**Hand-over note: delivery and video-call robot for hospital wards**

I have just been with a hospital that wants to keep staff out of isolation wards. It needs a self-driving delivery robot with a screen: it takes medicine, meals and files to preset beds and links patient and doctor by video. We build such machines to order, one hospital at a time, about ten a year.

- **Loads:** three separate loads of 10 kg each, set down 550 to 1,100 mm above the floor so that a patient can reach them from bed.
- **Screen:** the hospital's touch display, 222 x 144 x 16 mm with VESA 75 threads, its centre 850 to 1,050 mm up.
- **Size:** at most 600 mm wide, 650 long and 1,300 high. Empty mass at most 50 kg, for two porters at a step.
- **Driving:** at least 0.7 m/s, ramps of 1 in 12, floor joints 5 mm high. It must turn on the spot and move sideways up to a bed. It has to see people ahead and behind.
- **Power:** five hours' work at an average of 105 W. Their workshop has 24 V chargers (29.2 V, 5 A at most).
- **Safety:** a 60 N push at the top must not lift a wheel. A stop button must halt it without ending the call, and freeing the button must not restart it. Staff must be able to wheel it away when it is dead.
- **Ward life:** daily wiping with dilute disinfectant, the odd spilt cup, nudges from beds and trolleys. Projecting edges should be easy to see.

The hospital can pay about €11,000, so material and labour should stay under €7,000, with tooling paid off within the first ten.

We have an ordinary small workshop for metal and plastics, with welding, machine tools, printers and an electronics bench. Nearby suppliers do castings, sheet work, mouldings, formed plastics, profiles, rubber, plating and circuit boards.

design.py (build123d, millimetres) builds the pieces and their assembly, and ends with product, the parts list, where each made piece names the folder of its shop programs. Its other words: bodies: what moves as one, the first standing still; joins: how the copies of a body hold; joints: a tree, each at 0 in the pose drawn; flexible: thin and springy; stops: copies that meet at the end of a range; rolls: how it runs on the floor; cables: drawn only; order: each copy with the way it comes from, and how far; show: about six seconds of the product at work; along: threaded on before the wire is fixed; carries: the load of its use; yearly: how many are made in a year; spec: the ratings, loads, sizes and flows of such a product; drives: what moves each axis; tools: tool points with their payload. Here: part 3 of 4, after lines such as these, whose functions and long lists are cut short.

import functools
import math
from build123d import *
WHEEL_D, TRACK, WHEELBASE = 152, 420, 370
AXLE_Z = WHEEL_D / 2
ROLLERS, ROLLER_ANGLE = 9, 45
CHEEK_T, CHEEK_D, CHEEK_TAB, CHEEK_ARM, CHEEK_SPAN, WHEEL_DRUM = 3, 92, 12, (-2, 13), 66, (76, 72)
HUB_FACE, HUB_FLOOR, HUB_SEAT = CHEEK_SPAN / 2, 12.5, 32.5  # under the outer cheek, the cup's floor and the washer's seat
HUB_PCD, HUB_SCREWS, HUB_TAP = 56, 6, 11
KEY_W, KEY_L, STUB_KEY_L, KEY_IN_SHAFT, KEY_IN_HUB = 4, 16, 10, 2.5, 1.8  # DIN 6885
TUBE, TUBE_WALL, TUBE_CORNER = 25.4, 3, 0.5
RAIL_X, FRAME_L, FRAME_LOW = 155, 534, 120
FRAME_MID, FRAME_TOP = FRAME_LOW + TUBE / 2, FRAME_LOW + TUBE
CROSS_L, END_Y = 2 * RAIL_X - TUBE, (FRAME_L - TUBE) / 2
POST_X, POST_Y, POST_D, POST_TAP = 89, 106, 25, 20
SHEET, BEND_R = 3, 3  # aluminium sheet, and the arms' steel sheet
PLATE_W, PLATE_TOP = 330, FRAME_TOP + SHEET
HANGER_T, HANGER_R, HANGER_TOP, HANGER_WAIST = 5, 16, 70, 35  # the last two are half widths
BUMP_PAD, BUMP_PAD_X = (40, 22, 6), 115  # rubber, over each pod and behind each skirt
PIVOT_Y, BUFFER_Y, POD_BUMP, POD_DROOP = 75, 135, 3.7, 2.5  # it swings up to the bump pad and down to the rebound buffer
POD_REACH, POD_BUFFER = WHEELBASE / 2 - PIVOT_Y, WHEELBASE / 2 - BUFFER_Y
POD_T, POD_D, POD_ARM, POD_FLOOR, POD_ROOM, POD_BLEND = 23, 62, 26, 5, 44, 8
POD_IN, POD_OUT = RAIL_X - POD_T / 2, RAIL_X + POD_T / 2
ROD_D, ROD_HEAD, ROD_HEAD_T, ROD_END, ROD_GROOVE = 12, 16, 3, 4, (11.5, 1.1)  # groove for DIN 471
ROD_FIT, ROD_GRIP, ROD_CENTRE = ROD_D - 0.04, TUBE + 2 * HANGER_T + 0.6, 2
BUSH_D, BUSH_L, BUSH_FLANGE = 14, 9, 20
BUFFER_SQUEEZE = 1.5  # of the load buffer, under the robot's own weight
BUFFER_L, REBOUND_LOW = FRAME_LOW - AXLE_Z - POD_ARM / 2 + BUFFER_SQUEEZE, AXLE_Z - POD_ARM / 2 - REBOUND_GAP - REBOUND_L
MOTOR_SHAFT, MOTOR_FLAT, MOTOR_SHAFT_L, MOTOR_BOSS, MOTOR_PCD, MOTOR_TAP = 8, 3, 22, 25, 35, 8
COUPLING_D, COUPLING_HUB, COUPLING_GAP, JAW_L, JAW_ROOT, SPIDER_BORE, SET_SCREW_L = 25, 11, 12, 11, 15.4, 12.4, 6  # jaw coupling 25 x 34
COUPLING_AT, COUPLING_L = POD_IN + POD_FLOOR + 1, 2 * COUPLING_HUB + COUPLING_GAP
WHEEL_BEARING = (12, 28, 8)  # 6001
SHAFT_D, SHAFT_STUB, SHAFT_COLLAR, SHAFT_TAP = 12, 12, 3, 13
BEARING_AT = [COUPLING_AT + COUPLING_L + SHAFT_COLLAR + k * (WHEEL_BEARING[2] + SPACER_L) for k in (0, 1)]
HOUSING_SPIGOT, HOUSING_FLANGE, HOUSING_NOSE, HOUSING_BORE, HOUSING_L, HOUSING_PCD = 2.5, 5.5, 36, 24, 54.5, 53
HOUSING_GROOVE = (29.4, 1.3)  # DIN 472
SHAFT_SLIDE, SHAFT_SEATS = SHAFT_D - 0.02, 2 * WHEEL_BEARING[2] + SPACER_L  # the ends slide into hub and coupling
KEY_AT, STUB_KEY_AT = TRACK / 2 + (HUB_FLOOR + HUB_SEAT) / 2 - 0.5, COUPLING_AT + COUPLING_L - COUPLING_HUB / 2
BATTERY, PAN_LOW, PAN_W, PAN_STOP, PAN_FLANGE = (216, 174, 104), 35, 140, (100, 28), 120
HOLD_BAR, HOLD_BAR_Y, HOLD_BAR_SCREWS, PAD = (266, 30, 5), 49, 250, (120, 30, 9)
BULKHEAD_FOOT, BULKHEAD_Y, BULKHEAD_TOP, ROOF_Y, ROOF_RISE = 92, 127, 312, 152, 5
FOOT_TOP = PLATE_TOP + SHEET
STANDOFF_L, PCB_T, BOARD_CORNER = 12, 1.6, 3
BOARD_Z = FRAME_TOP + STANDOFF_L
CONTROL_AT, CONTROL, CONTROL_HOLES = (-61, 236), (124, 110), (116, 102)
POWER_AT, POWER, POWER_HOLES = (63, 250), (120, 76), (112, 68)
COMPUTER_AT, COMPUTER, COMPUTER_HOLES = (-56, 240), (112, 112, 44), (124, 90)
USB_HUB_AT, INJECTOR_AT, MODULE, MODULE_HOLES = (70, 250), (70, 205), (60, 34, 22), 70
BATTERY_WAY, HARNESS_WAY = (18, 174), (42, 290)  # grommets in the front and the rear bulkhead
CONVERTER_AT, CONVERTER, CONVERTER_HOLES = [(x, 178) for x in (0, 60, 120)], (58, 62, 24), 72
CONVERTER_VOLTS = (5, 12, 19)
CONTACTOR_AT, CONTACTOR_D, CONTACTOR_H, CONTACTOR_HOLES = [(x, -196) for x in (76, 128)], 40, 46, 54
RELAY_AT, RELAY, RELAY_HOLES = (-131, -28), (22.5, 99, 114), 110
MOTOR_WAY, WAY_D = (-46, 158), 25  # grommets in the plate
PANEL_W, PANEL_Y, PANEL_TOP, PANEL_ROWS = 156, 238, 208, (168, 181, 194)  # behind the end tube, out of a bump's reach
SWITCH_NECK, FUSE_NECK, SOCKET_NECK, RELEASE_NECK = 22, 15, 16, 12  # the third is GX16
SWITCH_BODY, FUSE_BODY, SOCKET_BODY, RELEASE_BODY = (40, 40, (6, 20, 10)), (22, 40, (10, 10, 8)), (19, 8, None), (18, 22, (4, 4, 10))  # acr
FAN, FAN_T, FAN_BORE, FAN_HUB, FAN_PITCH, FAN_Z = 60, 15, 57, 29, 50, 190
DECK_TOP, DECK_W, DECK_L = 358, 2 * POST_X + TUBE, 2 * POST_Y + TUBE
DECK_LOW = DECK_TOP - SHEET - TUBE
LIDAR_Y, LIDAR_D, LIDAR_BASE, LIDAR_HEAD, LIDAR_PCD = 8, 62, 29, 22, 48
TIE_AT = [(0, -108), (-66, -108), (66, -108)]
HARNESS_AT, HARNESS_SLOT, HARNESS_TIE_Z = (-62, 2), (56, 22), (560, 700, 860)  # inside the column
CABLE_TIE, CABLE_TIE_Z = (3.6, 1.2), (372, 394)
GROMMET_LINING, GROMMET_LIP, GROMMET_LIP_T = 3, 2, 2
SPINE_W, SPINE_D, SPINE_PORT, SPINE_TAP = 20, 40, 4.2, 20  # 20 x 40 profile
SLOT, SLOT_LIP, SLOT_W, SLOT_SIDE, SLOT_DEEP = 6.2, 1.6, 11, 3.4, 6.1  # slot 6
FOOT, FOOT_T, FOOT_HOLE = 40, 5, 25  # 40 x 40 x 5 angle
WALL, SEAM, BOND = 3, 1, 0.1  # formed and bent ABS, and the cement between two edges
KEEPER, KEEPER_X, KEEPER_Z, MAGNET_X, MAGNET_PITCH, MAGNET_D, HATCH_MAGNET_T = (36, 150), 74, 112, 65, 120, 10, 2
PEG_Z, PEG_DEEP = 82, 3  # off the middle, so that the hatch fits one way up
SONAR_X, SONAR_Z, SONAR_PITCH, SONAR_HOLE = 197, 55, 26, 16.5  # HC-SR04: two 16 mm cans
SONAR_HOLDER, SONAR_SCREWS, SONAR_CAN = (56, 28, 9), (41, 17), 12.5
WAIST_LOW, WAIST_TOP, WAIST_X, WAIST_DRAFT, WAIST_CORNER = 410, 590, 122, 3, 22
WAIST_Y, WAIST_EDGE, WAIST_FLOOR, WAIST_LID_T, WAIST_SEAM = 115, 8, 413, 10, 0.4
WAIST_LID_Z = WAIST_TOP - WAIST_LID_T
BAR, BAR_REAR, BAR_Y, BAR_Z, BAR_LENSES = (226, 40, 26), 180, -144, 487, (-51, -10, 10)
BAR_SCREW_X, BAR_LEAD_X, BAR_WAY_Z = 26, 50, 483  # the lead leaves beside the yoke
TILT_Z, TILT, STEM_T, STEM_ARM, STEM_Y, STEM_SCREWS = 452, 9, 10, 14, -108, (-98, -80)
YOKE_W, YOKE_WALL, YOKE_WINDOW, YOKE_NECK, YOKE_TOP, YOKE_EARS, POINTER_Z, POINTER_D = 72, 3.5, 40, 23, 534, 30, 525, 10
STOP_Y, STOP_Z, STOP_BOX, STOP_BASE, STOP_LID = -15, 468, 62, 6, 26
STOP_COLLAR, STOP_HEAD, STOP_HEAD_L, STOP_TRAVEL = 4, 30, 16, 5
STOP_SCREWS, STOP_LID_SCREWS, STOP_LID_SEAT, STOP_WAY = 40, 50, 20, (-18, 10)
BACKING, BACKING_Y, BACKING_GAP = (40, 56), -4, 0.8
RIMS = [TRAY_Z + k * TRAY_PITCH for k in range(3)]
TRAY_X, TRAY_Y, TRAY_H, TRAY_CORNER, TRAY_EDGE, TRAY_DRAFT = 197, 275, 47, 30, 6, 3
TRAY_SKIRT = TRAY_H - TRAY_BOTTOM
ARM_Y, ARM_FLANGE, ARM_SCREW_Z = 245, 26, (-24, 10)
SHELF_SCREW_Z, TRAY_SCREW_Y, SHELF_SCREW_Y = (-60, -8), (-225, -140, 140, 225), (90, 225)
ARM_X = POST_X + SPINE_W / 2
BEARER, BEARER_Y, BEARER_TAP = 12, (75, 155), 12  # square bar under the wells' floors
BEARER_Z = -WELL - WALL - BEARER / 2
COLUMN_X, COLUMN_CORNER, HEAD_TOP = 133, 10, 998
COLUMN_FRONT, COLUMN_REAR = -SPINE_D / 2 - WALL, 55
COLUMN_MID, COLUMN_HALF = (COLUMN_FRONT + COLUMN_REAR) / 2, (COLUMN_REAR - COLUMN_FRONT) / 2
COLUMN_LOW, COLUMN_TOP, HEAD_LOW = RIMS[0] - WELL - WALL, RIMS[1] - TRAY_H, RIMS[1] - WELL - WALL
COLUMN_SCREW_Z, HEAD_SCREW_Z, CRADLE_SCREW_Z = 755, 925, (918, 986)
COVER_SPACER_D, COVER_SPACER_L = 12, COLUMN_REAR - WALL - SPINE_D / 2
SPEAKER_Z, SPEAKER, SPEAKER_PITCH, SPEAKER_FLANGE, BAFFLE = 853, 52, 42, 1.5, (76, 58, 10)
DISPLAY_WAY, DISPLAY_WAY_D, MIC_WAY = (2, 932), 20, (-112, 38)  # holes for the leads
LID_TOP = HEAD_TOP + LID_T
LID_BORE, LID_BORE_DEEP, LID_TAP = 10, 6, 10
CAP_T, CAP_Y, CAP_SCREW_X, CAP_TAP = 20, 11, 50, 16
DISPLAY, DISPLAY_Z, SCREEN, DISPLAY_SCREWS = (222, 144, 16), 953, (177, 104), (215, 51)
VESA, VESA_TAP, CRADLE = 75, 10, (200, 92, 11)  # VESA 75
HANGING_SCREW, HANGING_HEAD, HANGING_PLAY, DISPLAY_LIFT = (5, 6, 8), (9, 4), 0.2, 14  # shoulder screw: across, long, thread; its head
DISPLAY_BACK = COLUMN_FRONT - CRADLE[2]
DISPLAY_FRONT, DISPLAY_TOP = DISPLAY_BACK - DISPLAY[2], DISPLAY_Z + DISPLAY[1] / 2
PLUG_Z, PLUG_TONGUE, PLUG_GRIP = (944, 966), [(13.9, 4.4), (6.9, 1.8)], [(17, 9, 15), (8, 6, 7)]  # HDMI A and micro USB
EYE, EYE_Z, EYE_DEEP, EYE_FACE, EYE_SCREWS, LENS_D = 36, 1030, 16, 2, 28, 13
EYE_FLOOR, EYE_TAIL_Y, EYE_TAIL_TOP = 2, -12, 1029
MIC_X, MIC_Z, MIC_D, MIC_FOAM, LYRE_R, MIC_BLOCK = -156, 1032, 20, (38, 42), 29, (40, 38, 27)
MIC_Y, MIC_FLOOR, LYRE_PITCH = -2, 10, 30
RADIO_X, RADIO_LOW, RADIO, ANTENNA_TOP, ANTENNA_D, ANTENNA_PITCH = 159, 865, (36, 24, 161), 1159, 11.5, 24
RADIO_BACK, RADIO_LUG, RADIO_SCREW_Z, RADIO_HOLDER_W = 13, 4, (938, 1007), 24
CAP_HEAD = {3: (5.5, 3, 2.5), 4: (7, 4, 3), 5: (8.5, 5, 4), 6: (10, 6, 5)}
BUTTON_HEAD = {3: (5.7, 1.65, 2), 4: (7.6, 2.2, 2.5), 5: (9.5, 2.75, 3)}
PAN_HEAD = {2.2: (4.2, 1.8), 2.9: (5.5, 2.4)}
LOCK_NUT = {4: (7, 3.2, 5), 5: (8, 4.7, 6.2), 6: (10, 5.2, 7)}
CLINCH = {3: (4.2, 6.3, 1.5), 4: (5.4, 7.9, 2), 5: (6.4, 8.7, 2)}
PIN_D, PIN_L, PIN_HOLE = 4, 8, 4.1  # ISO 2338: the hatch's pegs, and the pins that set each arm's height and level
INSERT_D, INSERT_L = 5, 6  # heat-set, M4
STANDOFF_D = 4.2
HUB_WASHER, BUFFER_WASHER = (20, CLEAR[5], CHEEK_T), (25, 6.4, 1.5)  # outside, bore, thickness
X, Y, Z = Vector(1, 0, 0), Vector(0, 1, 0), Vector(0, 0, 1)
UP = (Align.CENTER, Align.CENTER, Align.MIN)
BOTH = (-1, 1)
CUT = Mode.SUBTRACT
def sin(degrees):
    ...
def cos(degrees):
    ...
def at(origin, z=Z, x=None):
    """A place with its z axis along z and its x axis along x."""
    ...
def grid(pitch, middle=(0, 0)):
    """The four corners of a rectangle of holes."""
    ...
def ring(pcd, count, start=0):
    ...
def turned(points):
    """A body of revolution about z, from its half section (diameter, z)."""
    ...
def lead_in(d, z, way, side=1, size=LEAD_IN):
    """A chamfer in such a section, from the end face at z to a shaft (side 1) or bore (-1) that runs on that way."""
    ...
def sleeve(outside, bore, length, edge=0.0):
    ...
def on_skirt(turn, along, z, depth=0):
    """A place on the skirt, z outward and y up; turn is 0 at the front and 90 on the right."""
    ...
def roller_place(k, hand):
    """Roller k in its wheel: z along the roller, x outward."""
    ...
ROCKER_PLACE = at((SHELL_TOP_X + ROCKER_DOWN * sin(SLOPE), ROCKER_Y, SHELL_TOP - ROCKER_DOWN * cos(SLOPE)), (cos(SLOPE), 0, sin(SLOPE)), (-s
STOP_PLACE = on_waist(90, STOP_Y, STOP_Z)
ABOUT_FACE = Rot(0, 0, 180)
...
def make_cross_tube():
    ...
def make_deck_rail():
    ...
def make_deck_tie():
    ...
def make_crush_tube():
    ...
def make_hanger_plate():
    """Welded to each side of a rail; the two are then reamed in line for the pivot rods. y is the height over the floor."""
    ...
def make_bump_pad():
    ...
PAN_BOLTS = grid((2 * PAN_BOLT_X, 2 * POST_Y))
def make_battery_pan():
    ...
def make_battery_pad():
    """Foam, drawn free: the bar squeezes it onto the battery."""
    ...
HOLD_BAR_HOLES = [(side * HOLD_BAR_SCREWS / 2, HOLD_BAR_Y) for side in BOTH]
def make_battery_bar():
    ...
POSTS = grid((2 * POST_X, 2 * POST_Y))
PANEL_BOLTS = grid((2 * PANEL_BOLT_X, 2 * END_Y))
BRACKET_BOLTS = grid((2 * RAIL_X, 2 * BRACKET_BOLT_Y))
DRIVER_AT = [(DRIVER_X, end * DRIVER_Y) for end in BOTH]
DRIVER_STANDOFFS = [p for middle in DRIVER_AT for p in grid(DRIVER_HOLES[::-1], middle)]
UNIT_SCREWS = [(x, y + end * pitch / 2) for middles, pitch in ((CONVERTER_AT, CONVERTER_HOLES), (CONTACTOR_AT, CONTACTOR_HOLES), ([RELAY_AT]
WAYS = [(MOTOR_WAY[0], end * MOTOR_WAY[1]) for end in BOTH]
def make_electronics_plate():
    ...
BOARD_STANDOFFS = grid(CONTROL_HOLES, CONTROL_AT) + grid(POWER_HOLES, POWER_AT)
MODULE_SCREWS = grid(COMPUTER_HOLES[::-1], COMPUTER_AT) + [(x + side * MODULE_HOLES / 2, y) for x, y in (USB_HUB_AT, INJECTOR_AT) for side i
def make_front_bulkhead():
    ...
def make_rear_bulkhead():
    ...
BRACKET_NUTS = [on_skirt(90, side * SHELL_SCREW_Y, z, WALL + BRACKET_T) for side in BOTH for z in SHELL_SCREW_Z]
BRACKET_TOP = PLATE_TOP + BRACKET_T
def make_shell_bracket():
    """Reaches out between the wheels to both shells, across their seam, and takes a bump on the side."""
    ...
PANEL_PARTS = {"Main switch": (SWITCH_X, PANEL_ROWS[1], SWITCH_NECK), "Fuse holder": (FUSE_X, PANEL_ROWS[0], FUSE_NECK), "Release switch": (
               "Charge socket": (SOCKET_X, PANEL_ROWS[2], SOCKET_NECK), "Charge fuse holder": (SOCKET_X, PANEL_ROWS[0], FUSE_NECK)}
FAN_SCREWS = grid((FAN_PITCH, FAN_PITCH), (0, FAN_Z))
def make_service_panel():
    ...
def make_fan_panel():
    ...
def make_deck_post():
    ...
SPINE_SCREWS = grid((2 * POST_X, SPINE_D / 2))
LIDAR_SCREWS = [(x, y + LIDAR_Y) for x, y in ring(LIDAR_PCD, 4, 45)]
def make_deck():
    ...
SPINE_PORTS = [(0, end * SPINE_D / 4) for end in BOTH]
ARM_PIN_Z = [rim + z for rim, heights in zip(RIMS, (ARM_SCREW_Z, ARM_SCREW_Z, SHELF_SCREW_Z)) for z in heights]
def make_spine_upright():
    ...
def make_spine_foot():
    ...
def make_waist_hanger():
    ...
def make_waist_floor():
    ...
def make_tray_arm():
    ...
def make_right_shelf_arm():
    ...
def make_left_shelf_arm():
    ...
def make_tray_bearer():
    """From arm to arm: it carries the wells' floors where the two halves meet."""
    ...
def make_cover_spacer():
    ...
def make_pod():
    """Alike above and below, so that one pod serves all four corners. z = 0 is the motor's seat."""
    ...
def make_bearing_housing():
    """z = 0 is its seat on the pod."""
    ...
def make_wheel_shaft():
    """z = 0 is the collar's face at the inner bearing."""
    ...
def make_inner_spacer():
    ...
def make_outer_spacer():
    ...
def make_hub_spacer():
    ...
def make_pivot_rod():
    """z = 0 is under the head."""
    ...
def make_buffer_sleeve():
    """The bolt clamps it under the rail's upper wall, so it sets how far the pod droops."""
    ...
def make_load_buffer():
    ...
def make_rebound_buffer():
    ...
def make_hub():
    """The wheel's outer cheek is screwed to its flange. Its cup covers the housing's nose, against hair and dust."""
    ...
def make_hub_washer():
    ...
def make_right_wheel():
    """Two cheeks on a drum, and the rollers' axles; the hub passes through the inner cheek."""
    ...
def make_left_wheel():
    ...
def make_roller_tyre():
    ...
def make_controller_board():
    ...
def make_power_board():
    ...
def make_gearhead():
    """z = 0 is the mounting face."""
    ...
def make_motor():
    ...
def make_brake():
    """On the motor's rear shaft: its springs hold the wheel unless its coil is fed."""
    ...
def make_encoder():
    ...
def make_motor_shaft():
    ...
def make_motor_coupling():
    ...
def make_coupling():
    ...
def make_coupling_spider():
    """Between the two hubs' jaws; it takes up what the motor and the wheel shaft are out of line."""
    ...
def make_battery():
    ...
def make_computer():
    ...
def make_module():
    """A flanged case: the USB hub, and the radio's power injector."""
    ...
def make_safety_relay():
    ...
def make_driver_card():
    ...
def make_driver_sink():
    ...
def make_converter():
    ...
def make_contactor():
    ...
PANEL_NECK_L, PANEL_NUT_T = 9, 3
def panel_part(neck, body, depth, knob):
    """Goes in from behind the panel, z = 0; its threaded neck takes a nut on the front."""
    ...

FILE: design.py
def make_panel_nut(neck):
    with BuildPart() as nut:
        with BuildSketch(Plane.XY.offset(SHEET)):
            RegularPolygon(neck / 2 + 1.5, 6, major_radius=False)
            Circle(neck / 2, mode=CUT)
        extrude(amount=PANEL_NUT_T)
    return nut.part


def make_fan_frame():
    with BuildPart() as frame:
        with BuildSketch():
            RectangleRounded(FAN, FAN, 4)
            Circle(FAN_BORE / 2, mode=CUT)
            with Locations(*grid((FAN_PITCH, FAN_PITCH))):
                Circle(4.3 / 2, mode=CUT)
        extrude(amount=FAN_T)
        with BuildSketch():
            Circle(FAN_HUB / 2)
            with PolarLocations(FAN_BORE / 3, 3, 90):
                Rectangle(FAN_BORE / 3 + 1, 3.8)
        extrude(amount=2.4)
        Cylinder(4, FAN_T - 4, align=UP)
    return frame.part


def make_fan_rotor():
    with BuildPart() as rotor:
        with Locations((0, 0, 2.6)):
            Cylinder(FAN_HUB / 2, FAN_T - 3, align=UP)
        with PolarLocations(FAN_HUB / 2 + 5, 7):
            with Locations((0, 0, 8.6)):
                Box(14, 13, 0.8, rotation=(45, 0, 0))
        Cylinder(4.05, FAN_T - 3.9, align=UP, mode=CUT)
    return rotor.part


def grommet(length, width):
    """Lines a round hole or a slot in 3 mm sheet, which lies on z = 0."""
    with BuildPart() as lining:
        for out, z, thickness, mode in ((0, 0, SHEET, Mode.ADD), (GROMMET_LIP, 0, -GROMMET_LIP_T, Mode.ADD), (GROMMET_LIP, SHEET, GROMMET_LIP_T, Mode.ADD), (-GROMMET_LINING, -SHEET, 3 * SHEET, CUT)):
            with BuildSketch(Plane.XY.offset(z)):
                if length > width:
                    SlotOverall(length + 2 * out, width + 2 * out, rotation=90)
                else:
                    Circle(width / 2 + out)
            extrude(amount=thickness, mode=mode)
    return lining.part


# ---------------------------------------------------------------- Standard parts


def with_socket(body, top, key):
    with BuildPart() as screw:
        add(body)
        with BuildSketch(Plane.XY.offset(top)):
            RegularPolygon(key / 2, 6, major_radius=False)
        extrude(amount=-key / 2, mode=CUT)
    return screw.part


@functools.cache
def cap_screw(d, length):
    head, high, key = CAP_HEAD[d]
    return with_socket(turned([(0, -length), (0.76 * d, -length), (d, 0.12 * d - length), (d, 0), (head, 0), (head, high - 0.1 * d), (head - 0.16 * d, high), (0, high)]), high, key)


@functools.cache
def button_screw(d, length):
    head, high, key = BUTTON_HEAD[d]
    with BuildPart() as screw:
        with BuildSketch(Plane.XZ):
            with BuildLine():
                stem = Polyline((0.7 * key, high), (0, high), (0, -length), (0.38 * d, -length), (d / 2, 0.12 * d - length), (d / 2, 0), (head / 2, 0), (head / 2, 0.15 * high))
                RadiusArc(stem @ 0, stem @ 1, 0.55 * head)
            make_face()
        revolve(axis=Axis.Z)
    return with_socket(screw.part, high, key)


@functools.cache
def tapping_screw(d, length):
    head, high = PAN_HEAD[d]
    with BuildPart() as screw:
        add(turned([(0, -length), (d, d - length), (d, 0), (head, 0), (head, high / 2), (0.6 * head, high), (0, high)]))
        with Locations(Pos(0, 0, high), Pos(0, 0, high) * Rot(0, 0, 90)):
            Box(0.5 * head, 0.5, high, mode=CUT)
    return screw.part


@functools.cache
def set_screw(d, length):
    return with_socket(turned([(0, -length), (0.7 * d, -length), (d, 0.15 * d - length), (d, 0), (0, 0)]), 0, d / 2)


@functools.cache
def lock_nut(d):
    across, hexagon, high = LOCK_NUT[d]
    with BuildPart() as nut:
        with BuildSketch():
            RegularPolygon(across / 2, 6, major_radius=False)
        extrude(amount=hexagon)
        Cylinder(0.47 * across, high, align=UP)
        Hole(d / 2)
    return nut.part


@functools.cache
def clinch_nut(d):
    shank, body, high = CLINCH[d]
    return turned([(d, -0.9), (shank, -0.9), (shank, 0), (body, 0), (body, high), (d, high)])


@functools.cache
def make_hammer_nut():
    """For slot 6: z = 0 lies under the lips, and the slot runs along x. Its sprung ball holds it where it is put."""
    with BuildPart() as nut:
        with BuildSketch(Plane.YZ.offset(-3.5)):
            Polygon((-5, 0), (-5, -2.1), (-4, -3.1), (4, -3.1), (5, -2.1), (5, 0), (2.9, 0), (2.9, 1.3), (-2.9, 1.3), (-2.9, 0), align=None)
        extrude(amount=11.5)
        Hole(5 / 2)
        with Locations((5.2, 0, SLOT_LIP - SLOT_DEEP + 1.75)):
            Sphere(1.75)
    return nut.part


@functools.cache
def bearing_ring(size, outer):
    bore, outside, width = size
    split = bore + 0.32 * (outside - bore)
    return sleeve(outside, split + 0.1, width, 0.15) if outer else sleeve(split, bore, width, 0.15)


def make_flanged_bush():
    return turned([(ROD_D + 0.05, 1), (BUSH_FLANGE, 1), (BUSH_FLANGE, 0), (BUSH_D, 0), (BUSH_D, 1 - BUSH_L), (ROD_D + 0.05, 1 - BUSH_L)])


@functools.cache
def make_pin():
    return turned([(0, 0), *lead_in(PIN_D, 0, 1, 1, PIN_D / 10), *lead_in(PIN_D, PIN_L, -1, 1, PIN_D / 10)[::-1], (0, PIN_L)])


def make_insert():
    return turned([(4, 0), (INSERT_D, 0), (INSERT_D, -INSERT_L), (4, -INSERT_L)])


def make_display_screw():
    """A shoulder screw; z = 0 is the shoulder's end."""
    (across, length, thread), (head, high) = HANGING_SCREW, HANGING_HEAD
    top = length + high
    return with_socket(turned([(0, -thread), *lead_in(4, -thread, 1), (4, -2), (3, -2), (3, 0), (across, 0), (across, length), (head, length), *lead_in(head, top, -1)[::-1], (0, top)]), top, 2.5)


def make_key(length):
    with BuildPart() as key:
        with BuildSketch():
            SlotOverall(length, KEY_W)
        extrude(amount=KEY_W)
    return key.part


def make_rod_circlip():
    """DIN 471, sprung into its groove; it thins toward its lugs."""
    inner, wide, lug, gap, lug_w, hole = ROD_GROOVE[0] / 2, 1.8, 3.3, 3.3, 3.4, 1.7
    across = (gap + lug_w) / 2
    with BuildPart() as clip:
        with BuildSketch() as flat:
            with Locations((0, 0.2 * wide)):
                Circle(inner + 0.8 * wide)
            with Locations(*[(side * across, -0.6 * inner) for side in BOTH]):
                Rectangle(lug_w, inner + lug, align=(Align.CENTER, Align.MAX))
            Circle(inner + lug, mode=Mode.INTERSECT)
            Circle(inner, mode=CUT)
            Rectangle(gap, inner + 2 * lug, align=(Align.CENTER, Align.MAX), mode=CUT)
            fillet(flat.vertices(), 0.15 * wide)
            with Locations(*[(side * across, -math.sqrt((inner + lug - hole) ** 2 - across**2)) for side in BOTH]):
                Circle(hole / 2, mode=CUT)
        extrude(amount=ROD_GROOVE[1] - 0.1)
    return clip.part


def make_housing_circlip():
    """DIN 472, likewise."""
    outer, wide, lug, gap, hole = HOUSING_GROOVE[0] / 2, 2.9, 4.8, 5.4, 2
    reach = outer - lug + hole
    turn = math.degrees(math.asin((gap / 2 + hole) / reach))
    with BuildPart() as clip:
        with BuildSketch() as flat:
            Circle(outer + wide)
            with Locations((0, -0.2 * wide)):
                Circle(outer - 0.8 * wide, mode=CUT)
            with Locations(*[Rot(0, 0, side * turn) * Pos(-side * gap / 4, -outer) for side in BOTH]):
                Rectangle(2 * hole + gap / 2, 2 * lug)
            Circle(outer, mode=Mode.INTERSECT)
            Rectangle(gap, 2 * outer, align=(Align.CENTER, Align.MAX), mode=CUT)
            fillet(flat.vertices(), 0.2 * wide)
            with Locations(*[(side * reach * sin(turn), -reach * cos(turn)) for side in BOTH]):
                Circle(hole / 2, mode=CUT)
        extrude(amount=HOUSING_GROOVE[1] - 0.1)
    return clip.part


def make_magnet(thickness):
    with BuildPart() as magnet:
        Cylinder(MAGNET_D / 2, thickness, align=UP)
    return magnet.part


# ---------------------------------------------------------------- Where the copies sit

HOME, FLIP = Location(), Rot(180, 0, 0)
TURNS = [HOME, ABOUT_FACE]


def forward(x, y, z):
    """A place that faces the front, y up."""
    return at((x, y, z), -Y, X)


def level(points, z, way=Z):
    return [at((x, y, z), way, X) for x, y in points]


def lift(z):
    return Pos(0, 0, z)


def on(frames, *spots):
    """Each spot in each frame."""
    return [frame * spot for frame in frames for spot in spots]


def on_spine(ends, *heights):
    """Places over the uprights' front (-1) and rear (1) slots: z outward, x up."""
    return [at((side * POST_X, end * SPINE_D / 2, z), end * Y, Z) for z in heights for end in ends for side in BOTH]


def beside_spine(rims, heights):
    """The same over their outer slots."""
    return [at((side * ARM_X, y, rim + z), side * X, Z) for rim in rims for z in heights for side in BOTH for _, y in SPINE_PORTS]


def sleeves(tubes, bolts):
    """The crush tubes in these square tubes."""
    return on(tubes, *[at(x * X + wall * (TUBE_WALL - TUBE / 2), wall, X) for x, _, wall in bolts])


def angles(z, up):
    return [at((side * POST_X, end * SPINE_D / 2, z), up * Z, up * end * X) for end in BOTH for side in BOTH]


SIDE_RAILS, DECK_RAILS = ([at((side * x, 0, z), Z, Y) for side in BOTH] for x, z in ((RAIL_X, FRAME_MID), (POST_X, DECK_LOW + TUBE / 2)))
END_TUBES, CROSS_TUBES = (on(TURNS, Pos(0, -y, FRAME_MID)) for y in (END_Y, POST_Y))
CORNERS = {"front left": (-1, -1), "front right": (1, -1), "rear right": (1, 1), "rear left": (-1, 1)}
HANDS = [-sx * sy for sx, sy in CORNERS.values()]  # seen from above, the top rollers form an X
PODS = [at((0, sy * WHEELBASE / 2, AXLE_Z), sx * X, -sy * Y) for sx, sy in CORNERS.values()]
AXLES = [at((0, sy * WHEELBASE / 2, AXLE_Z), sx * X, -Z) for sx, sy in CORNERS.values()]
WHEELS = on(AXLES, lift(TRACK / 2))
ROLLER_PLACES = [wheel * roller_place(k, hand) for wheel, hand in zip(WHEELS, HANDS) for k in range(ROLLERS)]
BUFFER_AT = [(sx * RAIL_X, sy * BUFFER_Y) for sx, sy in CORNERS.values()]
HANGER_GRIP = TUBE / 2 + HANGER_T
PANELS, BULKHEADS = (on(TURNS, forward(0, -y, 0)) for y in (PANEL_Y, BULKHEAD_Y))
BOARDS, COMPUTER_PLACE = BULKHEADS[0] * lift(STANDOFF_L - SHEET), BULKHEADS[1] * Pos(COMPUTER_AT) * Rot(0, 0, 90)
FAN_PLACE = PANELS[1] * Pos(0, FAN_Z) * FLIP
DRIVERS = on(level(DRIVER_AT, BOARD_Z), Rot(0, 0, 90))
THROUGH_BOLTS = [(PAN_BOLTS, FOOT_TOP, FRAME_LOW - SHEET), (BRACKET_BOLTS, BRACKET_TOP, FRAME_LOW), (PANEL_BOLTS, FOOT_TOP, FRAME_LOW)]
FRAME_ENDS = on(TURNS, forward(0, -FRAME_L / 2, FRAME_MID))
SONARS = [on_skirt(turn, side * SONAR_X, SONAR_Z, WALL) for turn in (0, 180) for side in BOTH]
HATCH_PLACE = on_skirt(0, 0, HATCH_Z, WALL)
KEEPERS = on([on_skirt(0, 0, KEEPER_Z, WALL)], Pos(KEEPER_X, 0), Pos(-KEEPER_X, 0, -WALL) * Rot(0, 180, 0))
TRAYS, SHELF = [lift(z) for z in RIMS[:2]], [lift(RIMS[2])]
TRAY_ARMS = on(TRAYS, *TURNS)
BEARERS = on(TRAYS, *[Pos(0, y, BEARER_Z) for y in (-BEARER_Y[1], *BEARER_Y)]) + on(SHELF, *[Pos(0, y, BEARER_Z) for y in BEARER_Y])
SHELF_HOLES = SHELF_SCREWS + [(-x, y) for x, y in SHELF_SCREWS]
COVERS = on([Pos(0, COLUMN_MID)], *TURNS)
CAMERA_PLACE, TILT_PLACE = Pos(0, BAR_Y, BAR_Z), at((0, BAR_Y, TILT_Z), X, Y)
DISPLAY_PLACE, EYE_PLACE = forward(0, DISPLAY_BACK, DISPLAY_Z), forward(0, DISPLAY_FRONT, EYE_Z)
BAFFLE_PLACE = at((0, COLUMN_FRONT + WALL, SPEAKER_Z), Y, X)
PLUGS = [DISPLAY_PLACE * at((-DISPLAY[0] / 2, z - DISPLAY_Z, DISPLAY[2] / 2), -X, Y) for z in PLUG_Z]
STOP_FACE = STOP_PLACE * lift(STOP_BASE + STOP_LID + STOP_COLLAR)

# Screws into the spine's slots: where they sit, and what they clamp
SLOT_SCREWS = {
    "Foot screw": (on_spine(BOTH, DECK_TOP + FOOT_HOLE, WAIST_FLOOR + SHEET + FOOT_HOLE, WAIST_LID_Z - FOOT_HOLE), FOOT_T),
    "Arm screw": (beside_spine(RIMS[:2], ARM_SCREW_Z) + beside_spine(RIMS[2:], SHELF_SCREW_Z), SHEET),
    "Cover screw": (on_spine([-1], COLUMN_SCREW_Z), WALL),
    "Long cover screw": (on_spine([1], COLUMN_SCREW_Z, HEAD_SCREW_Z), COVER_SPACER_L + WALL),
    "Cradle screw": (on_spine([-1], *CRADLE_SCREW_Z), WALL + CRADLE_FLOOR),
}

PLACES = {
    # Chassis
    "Side rail": SIDE_RAILS,
    "End tube": END_TUBES,
    "Cross tube": CROSS_TUBES,
    "Crush tube": sleeves(SIDE_RAILS, RAIL_BOLTS) + sleeves(END_TUBES, END_TUBE[1]) + sleeves(CROSS_TUBES, CROSS_TUBE[1]) + sleeves(DECK_RAILS, DECK_RAIL[1]),
    "Hanger plate": on(TURNS[::-1], *[at((RAIL_X + face * (TUBE + HANGER_T) / 2, 0, 0), X, Y) for face in BOTH]),
    "Bump pad": [at((sx * RAIL_X, sy * WHEELBASE / 2, FRAME_LOW), -Z, Y) for sx, sy in CORNERS.values()] + on(FRAME_ENDS, *[Pos(side * BUMP_PAD_X, 0) for side in BOTH]),
    "Battery pan": [HOME],
    "Battery": [lift(PAN_LOW + SHEET)],
    **dict.fromkeys(["Battery bar", "Battery pad"], [Pos(0, HOLD_BAR_Y, PLATE_TOP)]),
    "Battery screw": level(HOLD_BAR_HOLES, PLATE_TOP + HOLD_BAR[2]),
    "Electronics plate": [lift(FRAME_TOP)],
    "Front bulkhead": [HOME],
    "Rear bulkhead": [ABOUT_FACE],
    "Shell bracket": TURNS,
    "Frame bolt": [p for holes, top, _ in THROUGH_BOLTS for p in level(holes, top)],
    "Frame nut": [p for holes, _, low in THROUGH_BOLTS for p in level(holes, low, -Z)] + level(FOOT_HOLES, DECK_LOW, -Z),
    # Pods
    "Pod": on(PODS, lift(POD_IN)),
    "Pod bush": on(PODS, Pos(POD_REACH, 0, POD_OUT), Pos(POD_REACH, 0, POD_IN) * FLIP),
    "Pivot rod": on(PODS, Pos(POD_REACH, 0, RAIL_X + HANGER_GRIP) * FLIP),
    "Rod circlip": on(PODS, Pos(POD_REACH, 0, RAIL_X + HANGER_GRIP - ROD_GRIP) * FLIP),
    "Buffer sleeve": level(BUFFER_AT, REBOUND_LOW),
    "Load buffer": level(BUFFER_AT, AXLE_Z + POD_ARM / 2 - BUFFER_SQUEEZE / 4),
    "Rebound buffer": level(BUFFER_AT, REBOUND_LOW),
    "Buffer bolt": level(BUFFER_AT, FRAME_TOP),
    "Buffer washer": level(BUFFER_AT, REBOUND_LOW, -Z),
    "Buffer nut": level(BUFFER_AT, REBOUND_LOW - BUFFER_WASHER[2], -Z),
    **dict.fromkeys(["Gearhead", "Motor", "Brake", "Encoder"], on(PODS, lift(POD_IN))),
    "Motor shaft": on(AXLES, lift(POD_IN)),
    "Motor screw": on(PODS, *level(ring(MOTOR_PCD, 4, 45), POD_IN + POD_FLOOR)),
    "Bearing housing": on(PODS, lift(POD_OUT)),
    "Housing screw": on(PODS, *level(ring(HOUSING_PCD, 4, 45), POD_OUT + HOUSING_FLANGE)),
    **dict.fromkeys(["Wheel bearing inner ring", "Wheel bearing outer ring"], on(PODS, *map(lift, BEARING_AT))),
    **dict.fromkeys(["Inner spacer", "Outer spacer"], on(PODS, lift(BEARING_AT[0] + WHEEL_BEARING[2]))),
    **dict.fromkeys(["Housing circlip", "Hub spacer"], on(PODS, lift(BEARING_AT[1] + WHEEL_BEARING[2]))),
    "Wheel shaft": on(AXLES, lift(BEARING_AT[0])),
    "Motor coupling": on(AXLES, lift(COUPLING_AT)),
    "Coupling spider": on(AXLES, lift(COUPLING_AT + COUPLING_HUB)),
    "Coupling": on(AXLES, lift(COUPLING_AT + COUPLING_L) * FLIP),
    "Set screw": on(AXLES, at((MOTOR_FLAT + SET_SCREW_L, 0, COUPLING_AT + COUPLING_HUB / 2), X), at((-SHAFT_SLIDE / 2 - SET_SCREW_L, 0, STUB_KEY_AT), -X)),
    **{name: on(AXLES, at((SHAFT_D / 2 - KEY_IN_SHAFT, 0, z), X, Z)) for name, z in (("Key", KEY_AT), ("Coupling key", STUB_KEY_AT))},
    # Wheels
    "Hub": WHEELS,
    "Hub washer": on(WHEELS, lift(HUB_SEAT)),
    "Hub screw": on(WHEELS, lift(HUB_SEAT + HUB_WASHER[2])),
    "Right wheel": [wheel for wheel, hand in zip(WHEELS, HANDS) if hand > 0],
    "Left wheel": [wheel for wheel, hand in zip(WHEELS, HANDS) if hand < 0],
    "Roller tyre": ROLLER_PLACES,
    "Cheek screw": on(WHEELS, *level(ring(HUB_PCD, HUB_SCREWS), HUB_FACE + CHEEK_T)),
    # Electronics
    "Standoff": level(DRIVER_STANDOFFS, FRAME_TOP) + on(BULKHEADS[:1], *level(BOARD_STANDOFFS, -SHEET)),
    "Board screw": level(DRIVER_STANDOFFS, BOARD_Z + PCB_T) + on([BOARDS], *level(BOARD_STANDOFFS, PCB_T)) + on(BULKHEADS[1:], *level(MODULE_SCREWS, PCB_T)),
    "Bulkhead nut": on(BULKHEADS[1:], *level(MODULE_SCREWS, -SHEET, -Z)),
    "Plate nut": level(UNIT_SCREWS + HOLD_BAR_HOLES, FRAME_TOP, -Z),
    "Unit screw": level(UNIT_SCREWS, PLATE_TOP + SHEET),
    "Grommet": level(WAYS, FRAME_TOP) + [BULKHEADS[0] * Pos(*BATTERY_WAY, -SHEET)],
    "Controller board": [BOARDS * Pos(CONTROL_AT)],
    "Power board": [BOARDS * Pos(POWER_AT)],
    "Computer": [COMPUTER_PLACE],
    "USB hub": [BULKHEADS[1] * Pos(USB_HUB_AT)],
    "Power injector": [BULKHEADS[1] * Pos(INJECTOR_AT)],
    **dict.fromkeys(["Motor driver", "Driver heat sink"], DRIVERS),
    **{f"Converter {volts} V": level([middle], PLATE_TOP) for volts, middle in zip(CONVERTER_VOLTS, CONVERTER_AT)},
    "Contactor": level(CONTACTOR_AT, PLATE_TOP),
    "Safety relay": level([RELAY_AT], PLATE_TOP),
    "Service panel": [HOME],
    "Fan panel": [ABOUT_FACE],
    **{name + nut: [PANELS[0] * Pos(x, z)] for name, (x, z, _) in PANEL_PARTS.items() for nut in ("", " nut")},
    **dict.fromkeys(["Fan frame", "Fan rotor"], [FAN_PLACE]),
    "Fan screw": on(PANELS[1:], *level(FAN_SCREWS, SHEET)),
    "Fan nut": on(PANELS[1:], *level(FAN_SCREWS, -FAN_T, -Z)),
    # Deck and spine
    "Deck post": level(POSTS, FOOT_TOP),
    "Post screw": level(POSTS, FRAME_LOW, -Z) + level(POSTS, DECK_TOP),
    "Deck rail": DECK_RAILS,
    "Deck tie": on(TURNS, Pos(0, -POST_Y, DECK_LOW + TUBE / 2)),
    "Deck": [lift(DECK_TOP)],
    "Spine upright": on(TURNS[::-1], Pos(POST_X, 0, DECK_TOP)),
    "Spine screw": level(SPINE_SCREWS, DECK_LOW, -Z),
    "Spine foot": angles(DECK_TOP, 1) + angles(WAIST_FLOOR + SHEET, 1),
    "Foot bolt": level(FOOT_HOLES, DECK_TOP + FOOT_T),
    **{name: on(seats, lift(clamped)) for name, (seats, clamped) in SLOT_SCREWS.items()},
    "Hammer nut": sorted((seat * lift(-SLOT_LIP) for seats, _ in SLOT_SCREWS.values() for seat in seats), key=lambda p: round(p.position.Z)),
    "Lidar base": [Pos(0, LIDAR_Y, DECK_TOP)],
    "Lidar head": [Pos(0, LIDAR_Y, DECK_TOP + LIDAR_BASE)],
    "Lidar screw": level(LIDAR_SCREWS, DECK_TOP - SHEET, -Z),
    "Tie mount": on(level(TIE_AT, DECK_TOP), Rot(0, 0, 90)) + [at((SPINE_W / 2 - POST_X, 0, z), X, Z) for z in HARNESS_TIE_Z],
    "Cable tie": [lift(z) for z in CABLE_TIE_Z],
    "Harness grommet": [BULKHEADS[1] * Pos(*HARNESS_WAY, -SHEET) * Rot(0, 0, 90)],
    # Base covers
    **dict.fromkeys(["Front shell", "Right skirt band", "Left skirt band"], [HOME]),
    **dict.fromkeys(["Rear shell", "Rear skirt band"], [ABOUT_FACE]),
    "Seam strap": TURNS,
    "Bracket nut": on(on(TURNS, *BRACKET_NUTS), FLIP),
    "Shell screw": on(TURNS, *SHELL_HOLES),
    "Shell plug": on(FRAME_ENDS, *[Pos(side * RAIL_X, 0) for side in BOTH]),
    "Hatch": [HATCH_PLACE],
    "Hatch peg": on([HATCH_PLACE], *level(HATCH_PEGS, PEG_DEEP - PIN_L)),
    "Hatch magnet": on([HATCH_PLACE], *level(HATCH_MAGNETS, 0)),
    "Hatch keeper": KEEPERS,
    "Keeper magnet": on(KEEPERS, *level([(MAGNET_X - KEEPER_X, end * MAGNET_PITCH / 2) for end in BOTH], -WALL)),
    "Sonar holder": SONARS,
    "Sonar": on(SONARS, lift(-SONAR_HOLDER[2])),
    "Sonar mesh": on(SONARS, *level([(side * SONAR_PITCH / 2, 0) for side in BOTH], SONAR_CAN - 1.5 - SONAR_HOLDER[2])),
    "Sonar screw": on(SONARS, *level(SONAR_PINS, -SONAR_HOLDER[2] - PCB_T, -Z)),
    **dict.fromkeys(["Start switch", "Start rocker"], [ROCKER_PLACE]),
    # Waist
    "Waist floor": [lift(WAIST_FLOOR)],
    "Floor nut": level(FOOT_HOLES, WAIST_FLOOR, -Z),
    "Floor screw": level(FOOT_HOLES, WAIST_FLOOR + SHEET + FOOT_T),
    "Waist hanger": angles(WAIST_LID_Z, -1),
    "Waist": [HOME],
    "Waist lid": [lift(WAIST_LID_Z)],
    "Waist screw": level(FOOT_HOLES, WAIST_TOP),
    "Camera stem": [at((0, 0, 0), X, Y)],
    "Stem screw": level([(0, y) for y in STEM_SCREWS], WAIST_FLOOR, -Z),
    "Camera yoke": [Pos(0, BAR_Y)],
    "Tilt screw": [TILT_PLACE * lift(YOKE_EARS / 2)],
    "Tilt nut": [TILT_PLACE * FLIP * lift(YOKE_EARS / 2)],
    "Depth camera": [CAMERA_PLACE],
    "Depth lens": [CAMERA_PLACE * forward(x, 1.5 - BAR[1] / 2, 0) for x in BAR_LENSES],
    "Camera screw": level([(side * BAR_SCREW_X, BAR_Y) for side in BOTH], YOKE_LOW, -Z),
    "Pointer": [forward(0, BAR_Y - YOKE_HALF, POINTER_Z)],
    **dict.fromkeys(["Stop base", "Stop box"], [STOP_PLACE]),
    "Stop head": [STOP_FACE],
    "Stop backing": [Pos(0, BACKING_Y)],
    "Stop insert": on(STOP_SEATS, lift(-WALL - BOND)),
    "Stop screw": on(STOP_SEATS, lift(STOP_BASE)),
    "Stop lid screw": on([STOP_PLACE], *level(STOP_CORNERS, STOP_BASE + STOP_LID_SEAT)),
    # Trays and column
    "Tray arm": TRAY_ARMS,
    **dict.fromkeys(["Right shelf arm", "Left shelf arm", "Right shelf", "Left shelf", "Right shelf band", "Left shelf band"], SHELF),
    **dict.fromkeys(["Right tray", "Left tray", "Right tray band", "Left tray band"], TRAYS),
    **dict.fromkeys(["Right tray bottom", "Left tray bottom"], on(TRAYS, lift(-TRAY_H))),
    **dict.fromkeys(["Right shelf bottom", "Left shelf bottom"], on(SHELF, lift(-TRAY_H))),
    "Arm nut": on(TRAY_ARMS, *level(TRAY_SCREWS, SHEET - TRAY_SKIRT)) + on(SHELF, *level(SHELF_HOLES, SHEET - TRAY_SKIRT)),
    "Arm pin": [turn * at((ARM_X + SHEET, 0, z), -X, Z) for k in range(len(RIMS)) for turn in TURNS for z in ARM_PIN_Z[2 * k:2 * k + 2]],
    "Tray screw": on(TRAY_ARMS, *level(TRAY_SCREWS, -TRAY_H, -Z)) + on(SHELF, *level(SHELF_HOLES, -TRAY_H, -Z)),
    "Tray bearer": BEARERS,
    "Bearer screw": on(on(BEARERS, *TURNS), at((ARM_X + SHEET, 0, 0), X)),
    "Column cover": COVERS,
    "Column seal": on([lift(COLUMN_LOW), lift(HEAD_LOW)], *COVERS),
    "Cover spacer": SLOT_SCREWS["Long cover screw"][0],
    # Head
    "Face panel": COVERS[:1],
    "Head back": COVERS[1:],
    "Speaker baffle": [BAFFLE_PLACE],
    "Speaker": [BAFFLE_PLACE * lift(BAFFLE[2])],
    "Speaker screw": on([BAFFLE_PLACE], *level(grid((SPEAKER_PITCH, SPEAKER_PITCH)), BAFFLE[2] + SPEAKER_FLANGE)),
    "Display cradle": [forward(0, COLUMN_FRONT, DISPLAY_Z)],
    "Display": [DISPLAY_PLACE],
    "Screen": [DISPLAY_PLACE * lift(DISPLAY[2] - 2)],
    "Bezel stud": on([DISPLAY_PLACE], *level(grid(DISPLAY_SCREWS), DISPLAY[2])),
    "Display screw": on([DISPLAY_PLACE], *level(grid((VESA, VESA)), 0, -Z)),
    "Display grommet": [at((-COLUMN_X, *DISPLAY_WAY), X), BAR_WAY * lift(-WALL)],
    "Video plug": PLUGS[:1],
    "Touch plug": PLUGS[1:],
    "Column lid": [lift(HEAD_TOP)],
    "Lid screw": level(LID_SCREWS, LID_TOP - LID_BORE_DEEP),
    "Cap plate": [forward(0, CAP_Y, LID_TOP)],
    "Cap screw": level(CAP_SCREWS, HEAD_TOP, -Z),
    "Eye case": [EYE_PLACE],
    "Eye module": [EYE_PLACE * lift(EYE_FLOOR)],
    "Eye face": [EYE_PLACE * lift(EYE_DEEP)],
    "Eye screw": on([EYE_PLACE], *level(grid((EYE_SCREWS, EYE_SCREWS)), EYE_DEEP + EYE_FACE)),
    "Tail screw": level([(0, EYE_TAIL_Y)], EYE_TAIL_TOP),
    "Microphone block": [Pos(MIC_X, 0, MIC_SEAT)],
    **dict.fromkeys(["Microphone", "Lyre"], [forward(MIC_X, MIC_Y, MIC_Z)]),
    "Lyre screw": level([(MIC_X, MIC_Y)], MIC_SEAT - MIC_FLOOR, -Z),
    "Radio holder": [Pos(RADIO_X, 0)],
    "Radio": [Pos(RADIO_X, RADIO_BACK, RADIO_LOW)],
    "Radio screw": [at((RADIO_X, RADIO_BACK + RADIO_LUG, z), Y, X) for z in RADIO_SCREW_Z],
}

# Each screw's standard, thread and length. Those of pods and wheels are set in thread lock, which is not listed
CAP, BUTTON, SET, TAPPING = "ISO4762 M", "ISO7380 M", "ISO4026 M", "TAPPING "
SCREW_SHAPES = {CAP: cap_screw, BUTTON: button_screw, SET: set_screw, TAPPING: tapping_screw}
SCREWS = {
    "Frame bolt": (CAP, 5, 45), "Battery screw": (CAP, 4, 12), "Buffer bolt": (CAP, 6, 110), "Motor screw": (CAP, 4, 12), "Housing screw": (BUTTON, 4, 12),
    "Set screw": (SET, 4, SET_SCREW_L), "Hub screw": (BUTTON, 5, 12), "Cheek screw": (BUTTON, 5, 12),
    "Board screw": (BUTTON, 3, 8), "Unit screw": (BUTTON, 4, 10), "Fan screw": (BUTTON, 4, 25), "Post screw": (CAP, 6, 45), "Spine screw": (CAP, 5, 45),
    "Foot bolt": (CAP, 5, 45), "Foot screw": (CAP, 5, 10), "Arm screw": (CAP, 5, 8), "Cover screw": (BUTTON, 5, 8), "Long cover screw": (BUTTON, 5, 40), "Cradle screw": (BUTTON, 5, 12),
    "Lidar screw": (BUTTON, 3, 8), "Shell screw": (BUTTON, 4, 12), "Sonar screw": (TAPPING, 2.2, 6.5), "Floor screw": (CAP, 5, 12), "Waist screw": (BUTTON, 5, 16),
    "Stem screw": (BUTTON, 4, 10), "Tilt screw": (CAP, 5, 40), "Camera screw": (BUTTON, 4, 12), "Stop screw": (BUTTON, 4, 16), "Stop lid screw": (BUTTON, 3, 25), "Tray screw": (BUTTON, 4, 10),
    "Speaker screw": (TAPPING, 2.9, 9.5), "Lid screw": (CAP, 5, 30), "Cap screw": (CAP, 5, 35), "Eye screw": (TAPPING, 2.2, 6.5),
    "Tail screw": (BUTTON, 4, 16), "Lyre screw": (CAP, 4, 16), "Radio screw": (BUTTON, 4, 10), "Bearer screw": (CAP, 5, 10),
}


def each(name, piece):
    return [place * piece for place in PLACES[name]]


def screws(name):
    kind, d, length = SCREWS[name]
    return each(name, SCREW_SHAPES[kind](d, length))


if __name__ == "__main__":
    assembly = Compound(children=[
        *each("Side rail", make_side_rail()),  # Side rail
        *each("End tube", make_end_tube()),  # End tube
        *each("Cross tube", make_cross_tube()),  # Cross tube
        *each("Crush tube", make_crush_tube()),  # Crush tube
        *each("Hanger plate", make_hanger_plate()),  # Hanger plate
        *each("Bump pad", make_bump_pad()),  # Bump pad
        *each("Battery pan", make_battery_pan()),  # Battery pan
        *each("Battery", make_battery()),  # Battery
        *each("Battery pad", make_battery_pad()),  # Battery pad
        *each("Battery bar", make_battery_bar()),  # Battery bar
        *screws("Battery screw"),  # Battery screw
        *each("Electronics plate", make_electronics_plate()),  # Electronics plate
        *each("Front bulkhead", make_front_bulkhead()),  # Front bulkhead
        *each("Rear bulkhead", make_rear_bulkhead()),  # Rear bulkhead
        *each("Shell bracket", make_shell_bracket()),  # Shell bracket
        *screws("Frame bolt"),  # Frame bolt
        *each("Frame nut", lock_nut(5)),  # Frame nut
        *each("Pod", make_pod()),  # Pod
        *each("Pod bush", make_flanged_bush()),  # Pod bush
        *each("Pivot rod", make_pivot_rod()),  # Pivot rod
        *each("Rod circlip", make_rod_circlip()),  # Rod circlip
        *each("Buffer sleeve", make_buffer_sleeve()),  # Buffer sleeve
        *each("Load buffer", make_load_buffer()),  # Load buffer
        *each("Rebound buffer", make_rebound_buffer()),  # Rebound buffer
        *screws("Buffer bolt"),  # Buffer bolt
        *each("Buffer washer", sleeve(*BUFFER_WASHER)),  # Buffer washer
        *each("Buffer nut", lock_nut(6)),  # Buffer nut
        *each("Gearhead", make_gearhead()),  # Gearhead
        *each("Motor", make_motor()),  # Motor
        *each("Brake", make_brake()),  # Brake
        *each("Encoder", make_encoder()),  # Encoder
        *each("Motor shaft", make_motor_shaft()),  # Motor shaft
        *screws("Motor screw"),  # Motor screw
        *each("Bearing housing", make_bearing_housing()),  # Bearing housing
        *screws("Housing screw"),  # Housing screw
        *each("Wheel bearing inner ring", bearing_ring(WHEEL_BEARING, outer=False)),  # Wheel bearing inner ring
        *each("Wheel bearing outer ring", bearing_ring(WHEEL_BEARING, outer=True)),  # Wheel bearing outer ring
        *each("Inner spacer", make_inner_spacer()),  # Inner spacer
        *each("Outer spacer", make_outer_spacer()),  # Outer spacer
        *each("Hub spacer", make_hub_spacer()),  # Hub spacer
        *each("Housing circlip", make_housing_circlip()),  # Housing circlip
        *each("Wheel shaft", make_wheel_shaft()),  # Wheel shaft
        *each("Motor coupling", make_motor_coupling()),  # Motor coupling
        *each("Coupling spider", make_coupling_spider()),  # Coupling spider
        *each("Coupling", make_coupling()),  # Coupling
        *screws("Set screw"),  # Set screw
        *each("Coupling key", make_key(STUB_KEY_L)),  # Coupling key
        *each("Key", make_key(KEY_L)),  # Key
        *each("Hub", make_hub()),  # Hub
        *each("Hub washer", make_hub_washer()),  # Hub washer
        *screws("Hub screw"),  # Hub screw
        *each("Right wheel", make_right_wheel()),  # Right wheel
        *each("Left wheel", make_left_wheel()),  # Left wheel
        *screws("Cheek screw"),  # Cheek screw
        *each("Roller tyre", make_roller_tyre()),  # Roller tyre
        *each("Standoff", sleeve(STANDOFF_D, 3, STANDOFF_L)),  # Standoff
        *screws("Board screw"),  # Board screw
        *each("Plate nut", clinch_nut(4)),  # Plate nut
        *each("Bulkhead nut", clinch_nut(3)),  # Bulkhead nut
        *screws("Unit screw"),  # Unit screw
        *each("Grommet", grommet(WAY_D, WAY_D)),  # Grommet
        *each("Controller board", make_controller_board()),  # Controller board
        *each("Power board", make_power_board()),  # Power board
        *each("Computer", make_computer()),  # Computer
        *each("USB hub", make_module()),  # USB hub
        *each("Power injector", make_module()),  # Power injector
        *each("Motor driver", make_driver_card()),  # Motor driver
        *each("Driver heat sink", make_driver_sink()),  # Driver heat sink
        *each("Converter 5 V", make_converter()),  # Converter 5 V
        *each("Converter 19 V", make_converter()),  # Converter 19 V
        *each("Converter 12 V", make_converter()),  # Converter 12 V
        *each("Contactor", make_contactor()),  # Contactor
        *each("Safety relay", make_safety_relay()),  # Safety relay
        *each("Service panel", make_service_panel()),  # Service panel
        *each("Fan panel", make_fan_panel()),  # Fan panel
        *each("Main switch", panel_part(SWITCH_NECK, *SWITCH_BODY)),  # Main switch
        *each("Main switch nut", make_panel_nut(SWITCH_NECK)),  # Main switch nut
        *each("Fuse holder", panel_part(FUSE_NECK, *FUSE_BODY)),  # Fuse holder
        *each("Fuse holder nut", make_panel_nut(FUSE_NECK)),  # Fuse holder nut
        *each("Release switch", panel_part(RELEASE_NECK, *RELEASE_BODY)),  # Release switch
        *each("Release switch nut", make_panel_nut(RELEASE_NECK)),  # Release switch nut
        *each("Charge socket", panel_part(SOCKET_NECK, *SOCKET_BODY)),  # Charge socket
        *each("Charge socket nut", make_panel_nut(SOCKET_NECK)),  # Charge socket nut
        *each("Charge fuse holder", panel_part(FUSE_NECK, *FUSE_BODY)),  # Charge fuse holder
        *each("Charge fuse holder nut", make_panel_nut(FUSE_NECK)),  # Charge fuse holder nut
        *each("Fan frame", make_fan_frame()),  # Fan frame
        *each("Fan rotor", make_fan_rotor()),  # Fan rotor
        *screws("Fan screw"),  # Fan screw
        *each("Fan nut", lock_nut(4)),  # Fan nut
        *each("Deck post", make_deck_post()),  # Deck post
        *screws("Post screw"),  # Post screw
        *each("Deck rail", make_deck_rail()),  # Deck rail
        *each("Deck tie", make_deck_tie()),  # Deck tie
        *each("Deck", make_deck()),  # Deck
        *each("Spine upright", make_spine_upright()),  # Spine upright
        *screws("Spine screw"),  # Spine screw
        *each("Spine foot", make_spine_foot()),  # Spine foot
        *screws("Foot bolt"),  # Foot bolt
        *screws("Foot screw"),  # Foot screw
        *screws("Arm screw"),  # Arm screw
        *screws("Cover screw"),  # Cover screw
        *screws("Long cover screw"),  # Long cover screw
        *screws("Cradle screw"),  # Cradle screw
        *each("Hammer nut", make_hammer_nut()),  # Hammer nut
        *each("Lidar base", make_lidar_base()),  # Lidar base
        *each("Lidar head", make_lidar_head()),  # Lidar head
        *screws("Lidar screw"),  # Lidar screw
        *each("Tie mount", make_tie_mount()),  # Tie mount
        *each("Cable tie", make_cable_tie()),  # Cable tie
        *each("Harness grommet", grommet(*HARNESS_SLOT)),  # Harness grommet
        *each("Front shell", make_front_shell()),  # Front shell
        *each("Right skirt band", make_right_skirt_band()),  # Right skirt band
        *each("Left skirt band", make_left_skirt_band()),  # Left skirt band
        *each("Rear shell", make_rear_shell()),  # Rear shell
        *each("Rear skirt band", make_rear_skirt_band()),  # Rear skirt band
        *each("Seam strap", make_seam_strap()),  # Seam strap
        *each("Bracket nut", clinch_nut(4)),  # Bracket nut
        *screws("Shell screw"),  # Shell screw
        *each("Shell plug", make_shell_plug()),  # Shell plug
        *each("Hatch", make_hatch()),  # Hatch
        *each("Hatch peg", make_pin()),  # Hatch peg
        *each("Hatch magnet", make_magnet(HATCH_MAGNET_T)),  # Hatch magnet
        *each("Hatch keeper", make_hatch_keeper()),  # Hatch keeper
        *each("Keeper magnet", make_magnet(WALL)),  # Keeper magnet

        *each("Sonar holder", make_sonar_holder()),  # Sonar holder
        *each("Sonar", make_sonar()),  # Sonar
        *each("Sonar mesh", make_sonar_mesh()),  # Sonar mesh
        *screws("Sonar screw"),  # Sonar screw
        *each("Start switch", make_rocker_housing()),  # Start switch
        *each("Start rocker", make_rocker()),  # Start rocker
        *each("Waist floor", make_waist_floor()),  # Waist floor
        *each("Floor nut", clinch_nut(5)),  # Floor nut
        *screws("Floor screw"),  # Floor screw
        *each("Waist hanger", make_waist_hanger()),  # Waist hanger
        *each("Waist", make_waist()),  # Waist
        *each("Waist lid", make_waist_lid()),  # Waist lid
        *screws("Waist screw"),  # Waist screw
        *each("Camera stem", make_camera_stem()),  # Camera stem
        *screws("Stem screw"),  # Stem screw
        *each("Camera yoke", make_camera_yoke()),  # Camera yoke
        *screws("Tilt screw"),  # Tilt screw
        *each("Tilt nut", lock_nut(5)),  # Tilt nut
        *each("Depth camera", make_depth_camera()),  # Depth camera
        *each("Depth lens", make_depth_lens()),  # Depth lens
        *screws("Camera screw"),  # Camera screw
        *each("Pointer", make_pointer()),  # Pointer
        *each("Stop base", make_stop_base()),  # Stop base
        *each("Stop box", make_stop_box()),  # Stop box
        *each("Stop head", make_stop_head()),  # Stop head
        *each("Stop backing", make_stop_backing()),  # Stop backing
        *each("Stop insert", make_insert()),  # Stop insert
        *screws("Stop screw"),  # Stop screw
        *screws("Stop lid screw"),  # Stop lid screw
        *each("Tray arm", make_tray_arm()),  # Tray arm
        *each("Right shelf arm", make_right_shelf_arm()),  # Right shelf arm
        *each("Left shelf arm", make_left_shelf_arm()),  # Left shelf arm
        *each("Right shelf", make_right_shelf()),  # Right shelf
        *each("Left shelf", make_left_shelf()),  # Left shelf
        *each("Right shelf band", make_right_shelf_band()),  # Right shelf band
        *each("Left shelf band", make_left_shelf_band()),  # Left shelf band
        *each("Right tray", make_right_tray()),  # Right tray
        *each("Left tray", make_left_tray()),  # Left tray
        *each("Right tray band", make_right_tray_band()),  # Right tray band
        *each("Left tray band", make_left_tray_band()),  # Left tray band
        *each("Right tray bottom", make_right_tray_bottom()),  # Right tray bottom
        *each("Left tray bottom", make_left_tray_bottom()),  # Left tray bottom
        *each("Right shelf bottom", make_right_shelf_bottom()),  # Right shelf bottom
        *each("Left shelf bottom", make_left_shelf_bottom()),  # Left shelf bottom
        *each("Arm nut", clinch_nut(4)),  # Arm nut
        *each("Arm pin", make_pin()),  # Arm pin
        *screws("Tray screw"),  # Tray screw
        *each("Tray bearer", make_tray_bearer()),  # Tray bearer
        *screws("Bearer screw"),  # Bearer screw
        *each("Column cover", make_column_cover()),  # Column cover
        *each("Column seal", make_column_seal()),  # Column seal
        *each("Cover spacer", make_cover_spacer()),  # Cover spacer
        *each("Face panel", make_face_panel()),  # Face panel
        *each("Head back", make_head_back()),  # Head back
        *each("Speaker baffle", make_speaker_baffle()),  # Speaker baffle
        *each("Speaker", make_speaker()),  # Speaker
        *screws("Speaker screw"),  # Speaker screw
        *each("Display cradle", make_display_cradle()),  # Display cradle
        *each("Display", make_display_case()),  # Display
        *each("Screen", make_screen()),  # Screen
        *each("Bezel stud", make_bezel_stud()),  # Bezel stud
        *each("Display screw", make_display_screw()),  # Display screw
        *each("Display grommet", grommet(DISPLAY_WAY_D, DISPLAY_WAY_D)),  # Display grommet
        *each("Video plug", make_plug(0)),  # Video plug
        *each("Touch plug", make_plug(1)),  # Touch plug
        *each("Column lid", make_column_lid()),  # Column lid
        *screws("Lid screw"),  # Lid screw
        *each("Cap plate", make_cap_plate()),  # Cap plate
        *screws("Cap screw"),  # Cap screw
        *each("Eye case", make_eye_case()),  # Eye case
        *each("Eye module", make_eye_module()),  # Eye module
        *each("Eye face", make_eye_face()),  # Eye face
        *screws("Eye screw"),  # Eye screw
        *screws("Tail screw"),  # Tail screw
        *each("Microphone block", make_microphone_block()),  # Microphone block
        *each("Microphone", make_microphone()),  # Microphone
        *each("Lyre", make_lyre()),  # Lyre
        *screws("Lyre screw"),  # Lyre screw
        *each("Radio holder", make_radio_holder()),  # Radio holder
        *each("Radio", make_radio()),  # Radio
        *screws("Radio screw"),  # Radio screw
    ])

# ---------------------------------------------------------------- Pieces

WHITE, RED, BLACK, GREY = "white plastic", "#d02a26 plastic", "black plastic", "grey plastic"
MADE = {
    ("aluminium 6063-T6", "aluminium"): ["Side rail", "End tube", "Cross tube", "Deck rail", "Deck tie", "Spine upright", "Spine foot", "Waist hanger", "Buffer sleeve", "Crush tube"],
    ("aluminium 6061-T6", "aluminium"): ["Hanger plate", "Electronics plate", "Battery bar", "Deck", "Deck post", "Waist floor", "Camera stem", "Cover spacer", "Tray bearer",
                                         "Pod", "Bearing housing", "Inner spacer", "Outer spacer", "Hub spacer", "Hub"],
    ("aluminium 5052-H32", "aluminium"): ["Battery pan", "Front bulkhead", "Rear bulkhead", "Service panel", "Fan panel"],
    ("stainless steel 303", "stainless steel"): ["Wheel shaft", "Pivot rod"],
    ("structural steel S355", "zinc steel"): ["Shell bracket", "Hub washer", "Tray arm", "Right shelf arm", "Left shelf arm"],
    ("rubber NR", "black rubber"): ["Load buffer", "Rebound buffer", "Bump pad"],
    ("rubber EPDM", "#d02a26 rubber"): ["Seam strap"],
    ("foam", "black foam"): ["Battery pad"],
    ("foam", "white foam"): ["Column seal"],
    ("ABS", WHITE): ["Front shell", "Rear shell", "Hatch", "Hatch keeper", "Waist", "Waist lid", "Right tray", "Left tray", "Right tray bottom", "Left tray bottom", "Right shelf", "Left shelf",
                     "Right shelf bottom", "Left shelf bottom", "Column cover", "Face panel", "Head back", "Column lid", "Cap plate", "Microphone block", "Radio holder", "Stop backing", "Shell plug"],
    ("ABS", BLACK): ["Speaker baffle", "Sonar holder"],
    ("PETG", BLACK): ["Display cradle"],
    ("PA12", GREY): ["Camera yoke", "Eye case", "Eye face"],
    ("PET", RED): ["Right skirt band", "Left skirt band", "Rear skirt band", "Right tray band", "Left tray band", "Right shelf band", "Left shelf band"],
    ("FR4", "FR4"): ["Controller board", "Power board"],
}


def tapped(d, points, start, end):
    """The tapped holes of a bought unit, along its z."""
    pitch = {3: 0.5, 4: 0.7, 5: 0.8}[d]
    return [{"male": False, "d": d, "pitch": pitch, "from": [x, y, start], "to": [x, y, end]} for x, y in points]


def neck(d, male):
    """The fine thread of a panel part, or of its nut."""
    return [{"male": male, "d": d, "pitch": 1, "from": [0, 0, 0 if male else SHEET], "to": [0, 0, PANEL_NECK_L if male else SHEET + PANEL_NUT_T]}]


def unit(name, material, finish, grams, **more):
    return {"bought": name, "material": material, "finish": finish, "grams": grams, **more}


GEAR_MOTOR = "planetary gear motor 42 mm, 24 V, 60 W, 30:1, 100 rpm, with spring-applied brake 0.08 N m 24 V 3 W and 500-line encoder"
WHEEL_NAME = "mecanum wheel 152 mm, from a set of two left-hand and two right-hand, nine rollers on ball bearings, 35 kg each"
COUPLING_NAME = "jaw coupling 25 x 34, bores 8 with a flat and 12 with a keyway, spider 98 Shore A, 9 N m, 18 N m peak"
DRIVER_NAME = "two-channel brushed motor driver, 24 V, 2 x 15 A, PWM input, regenerative, with set ramps and current limits"
LIDAR_NAME = "scanning lidar 360 degrees, 12 m, 5 V 2.5 W, USB"
CAMERA_NAME = "depth camera, 12 V 4 W, USB"
DISPLAY_NAME = "touch display 8 inch in a case, HDMI, 5 V 5 W, VESA 75"
STOP_NAME = "emergency stop station, latching, twist to release, 2 NC contacts on separate channels, 24 V 3 A"
START_NAME = "rocker switch, momentary, snap-in, cut-out 28.5 x 22, 24 V 10 A"
SONAR_NAME = "ultrasonic ranging module HC-SR04, 5 V 15 mA"
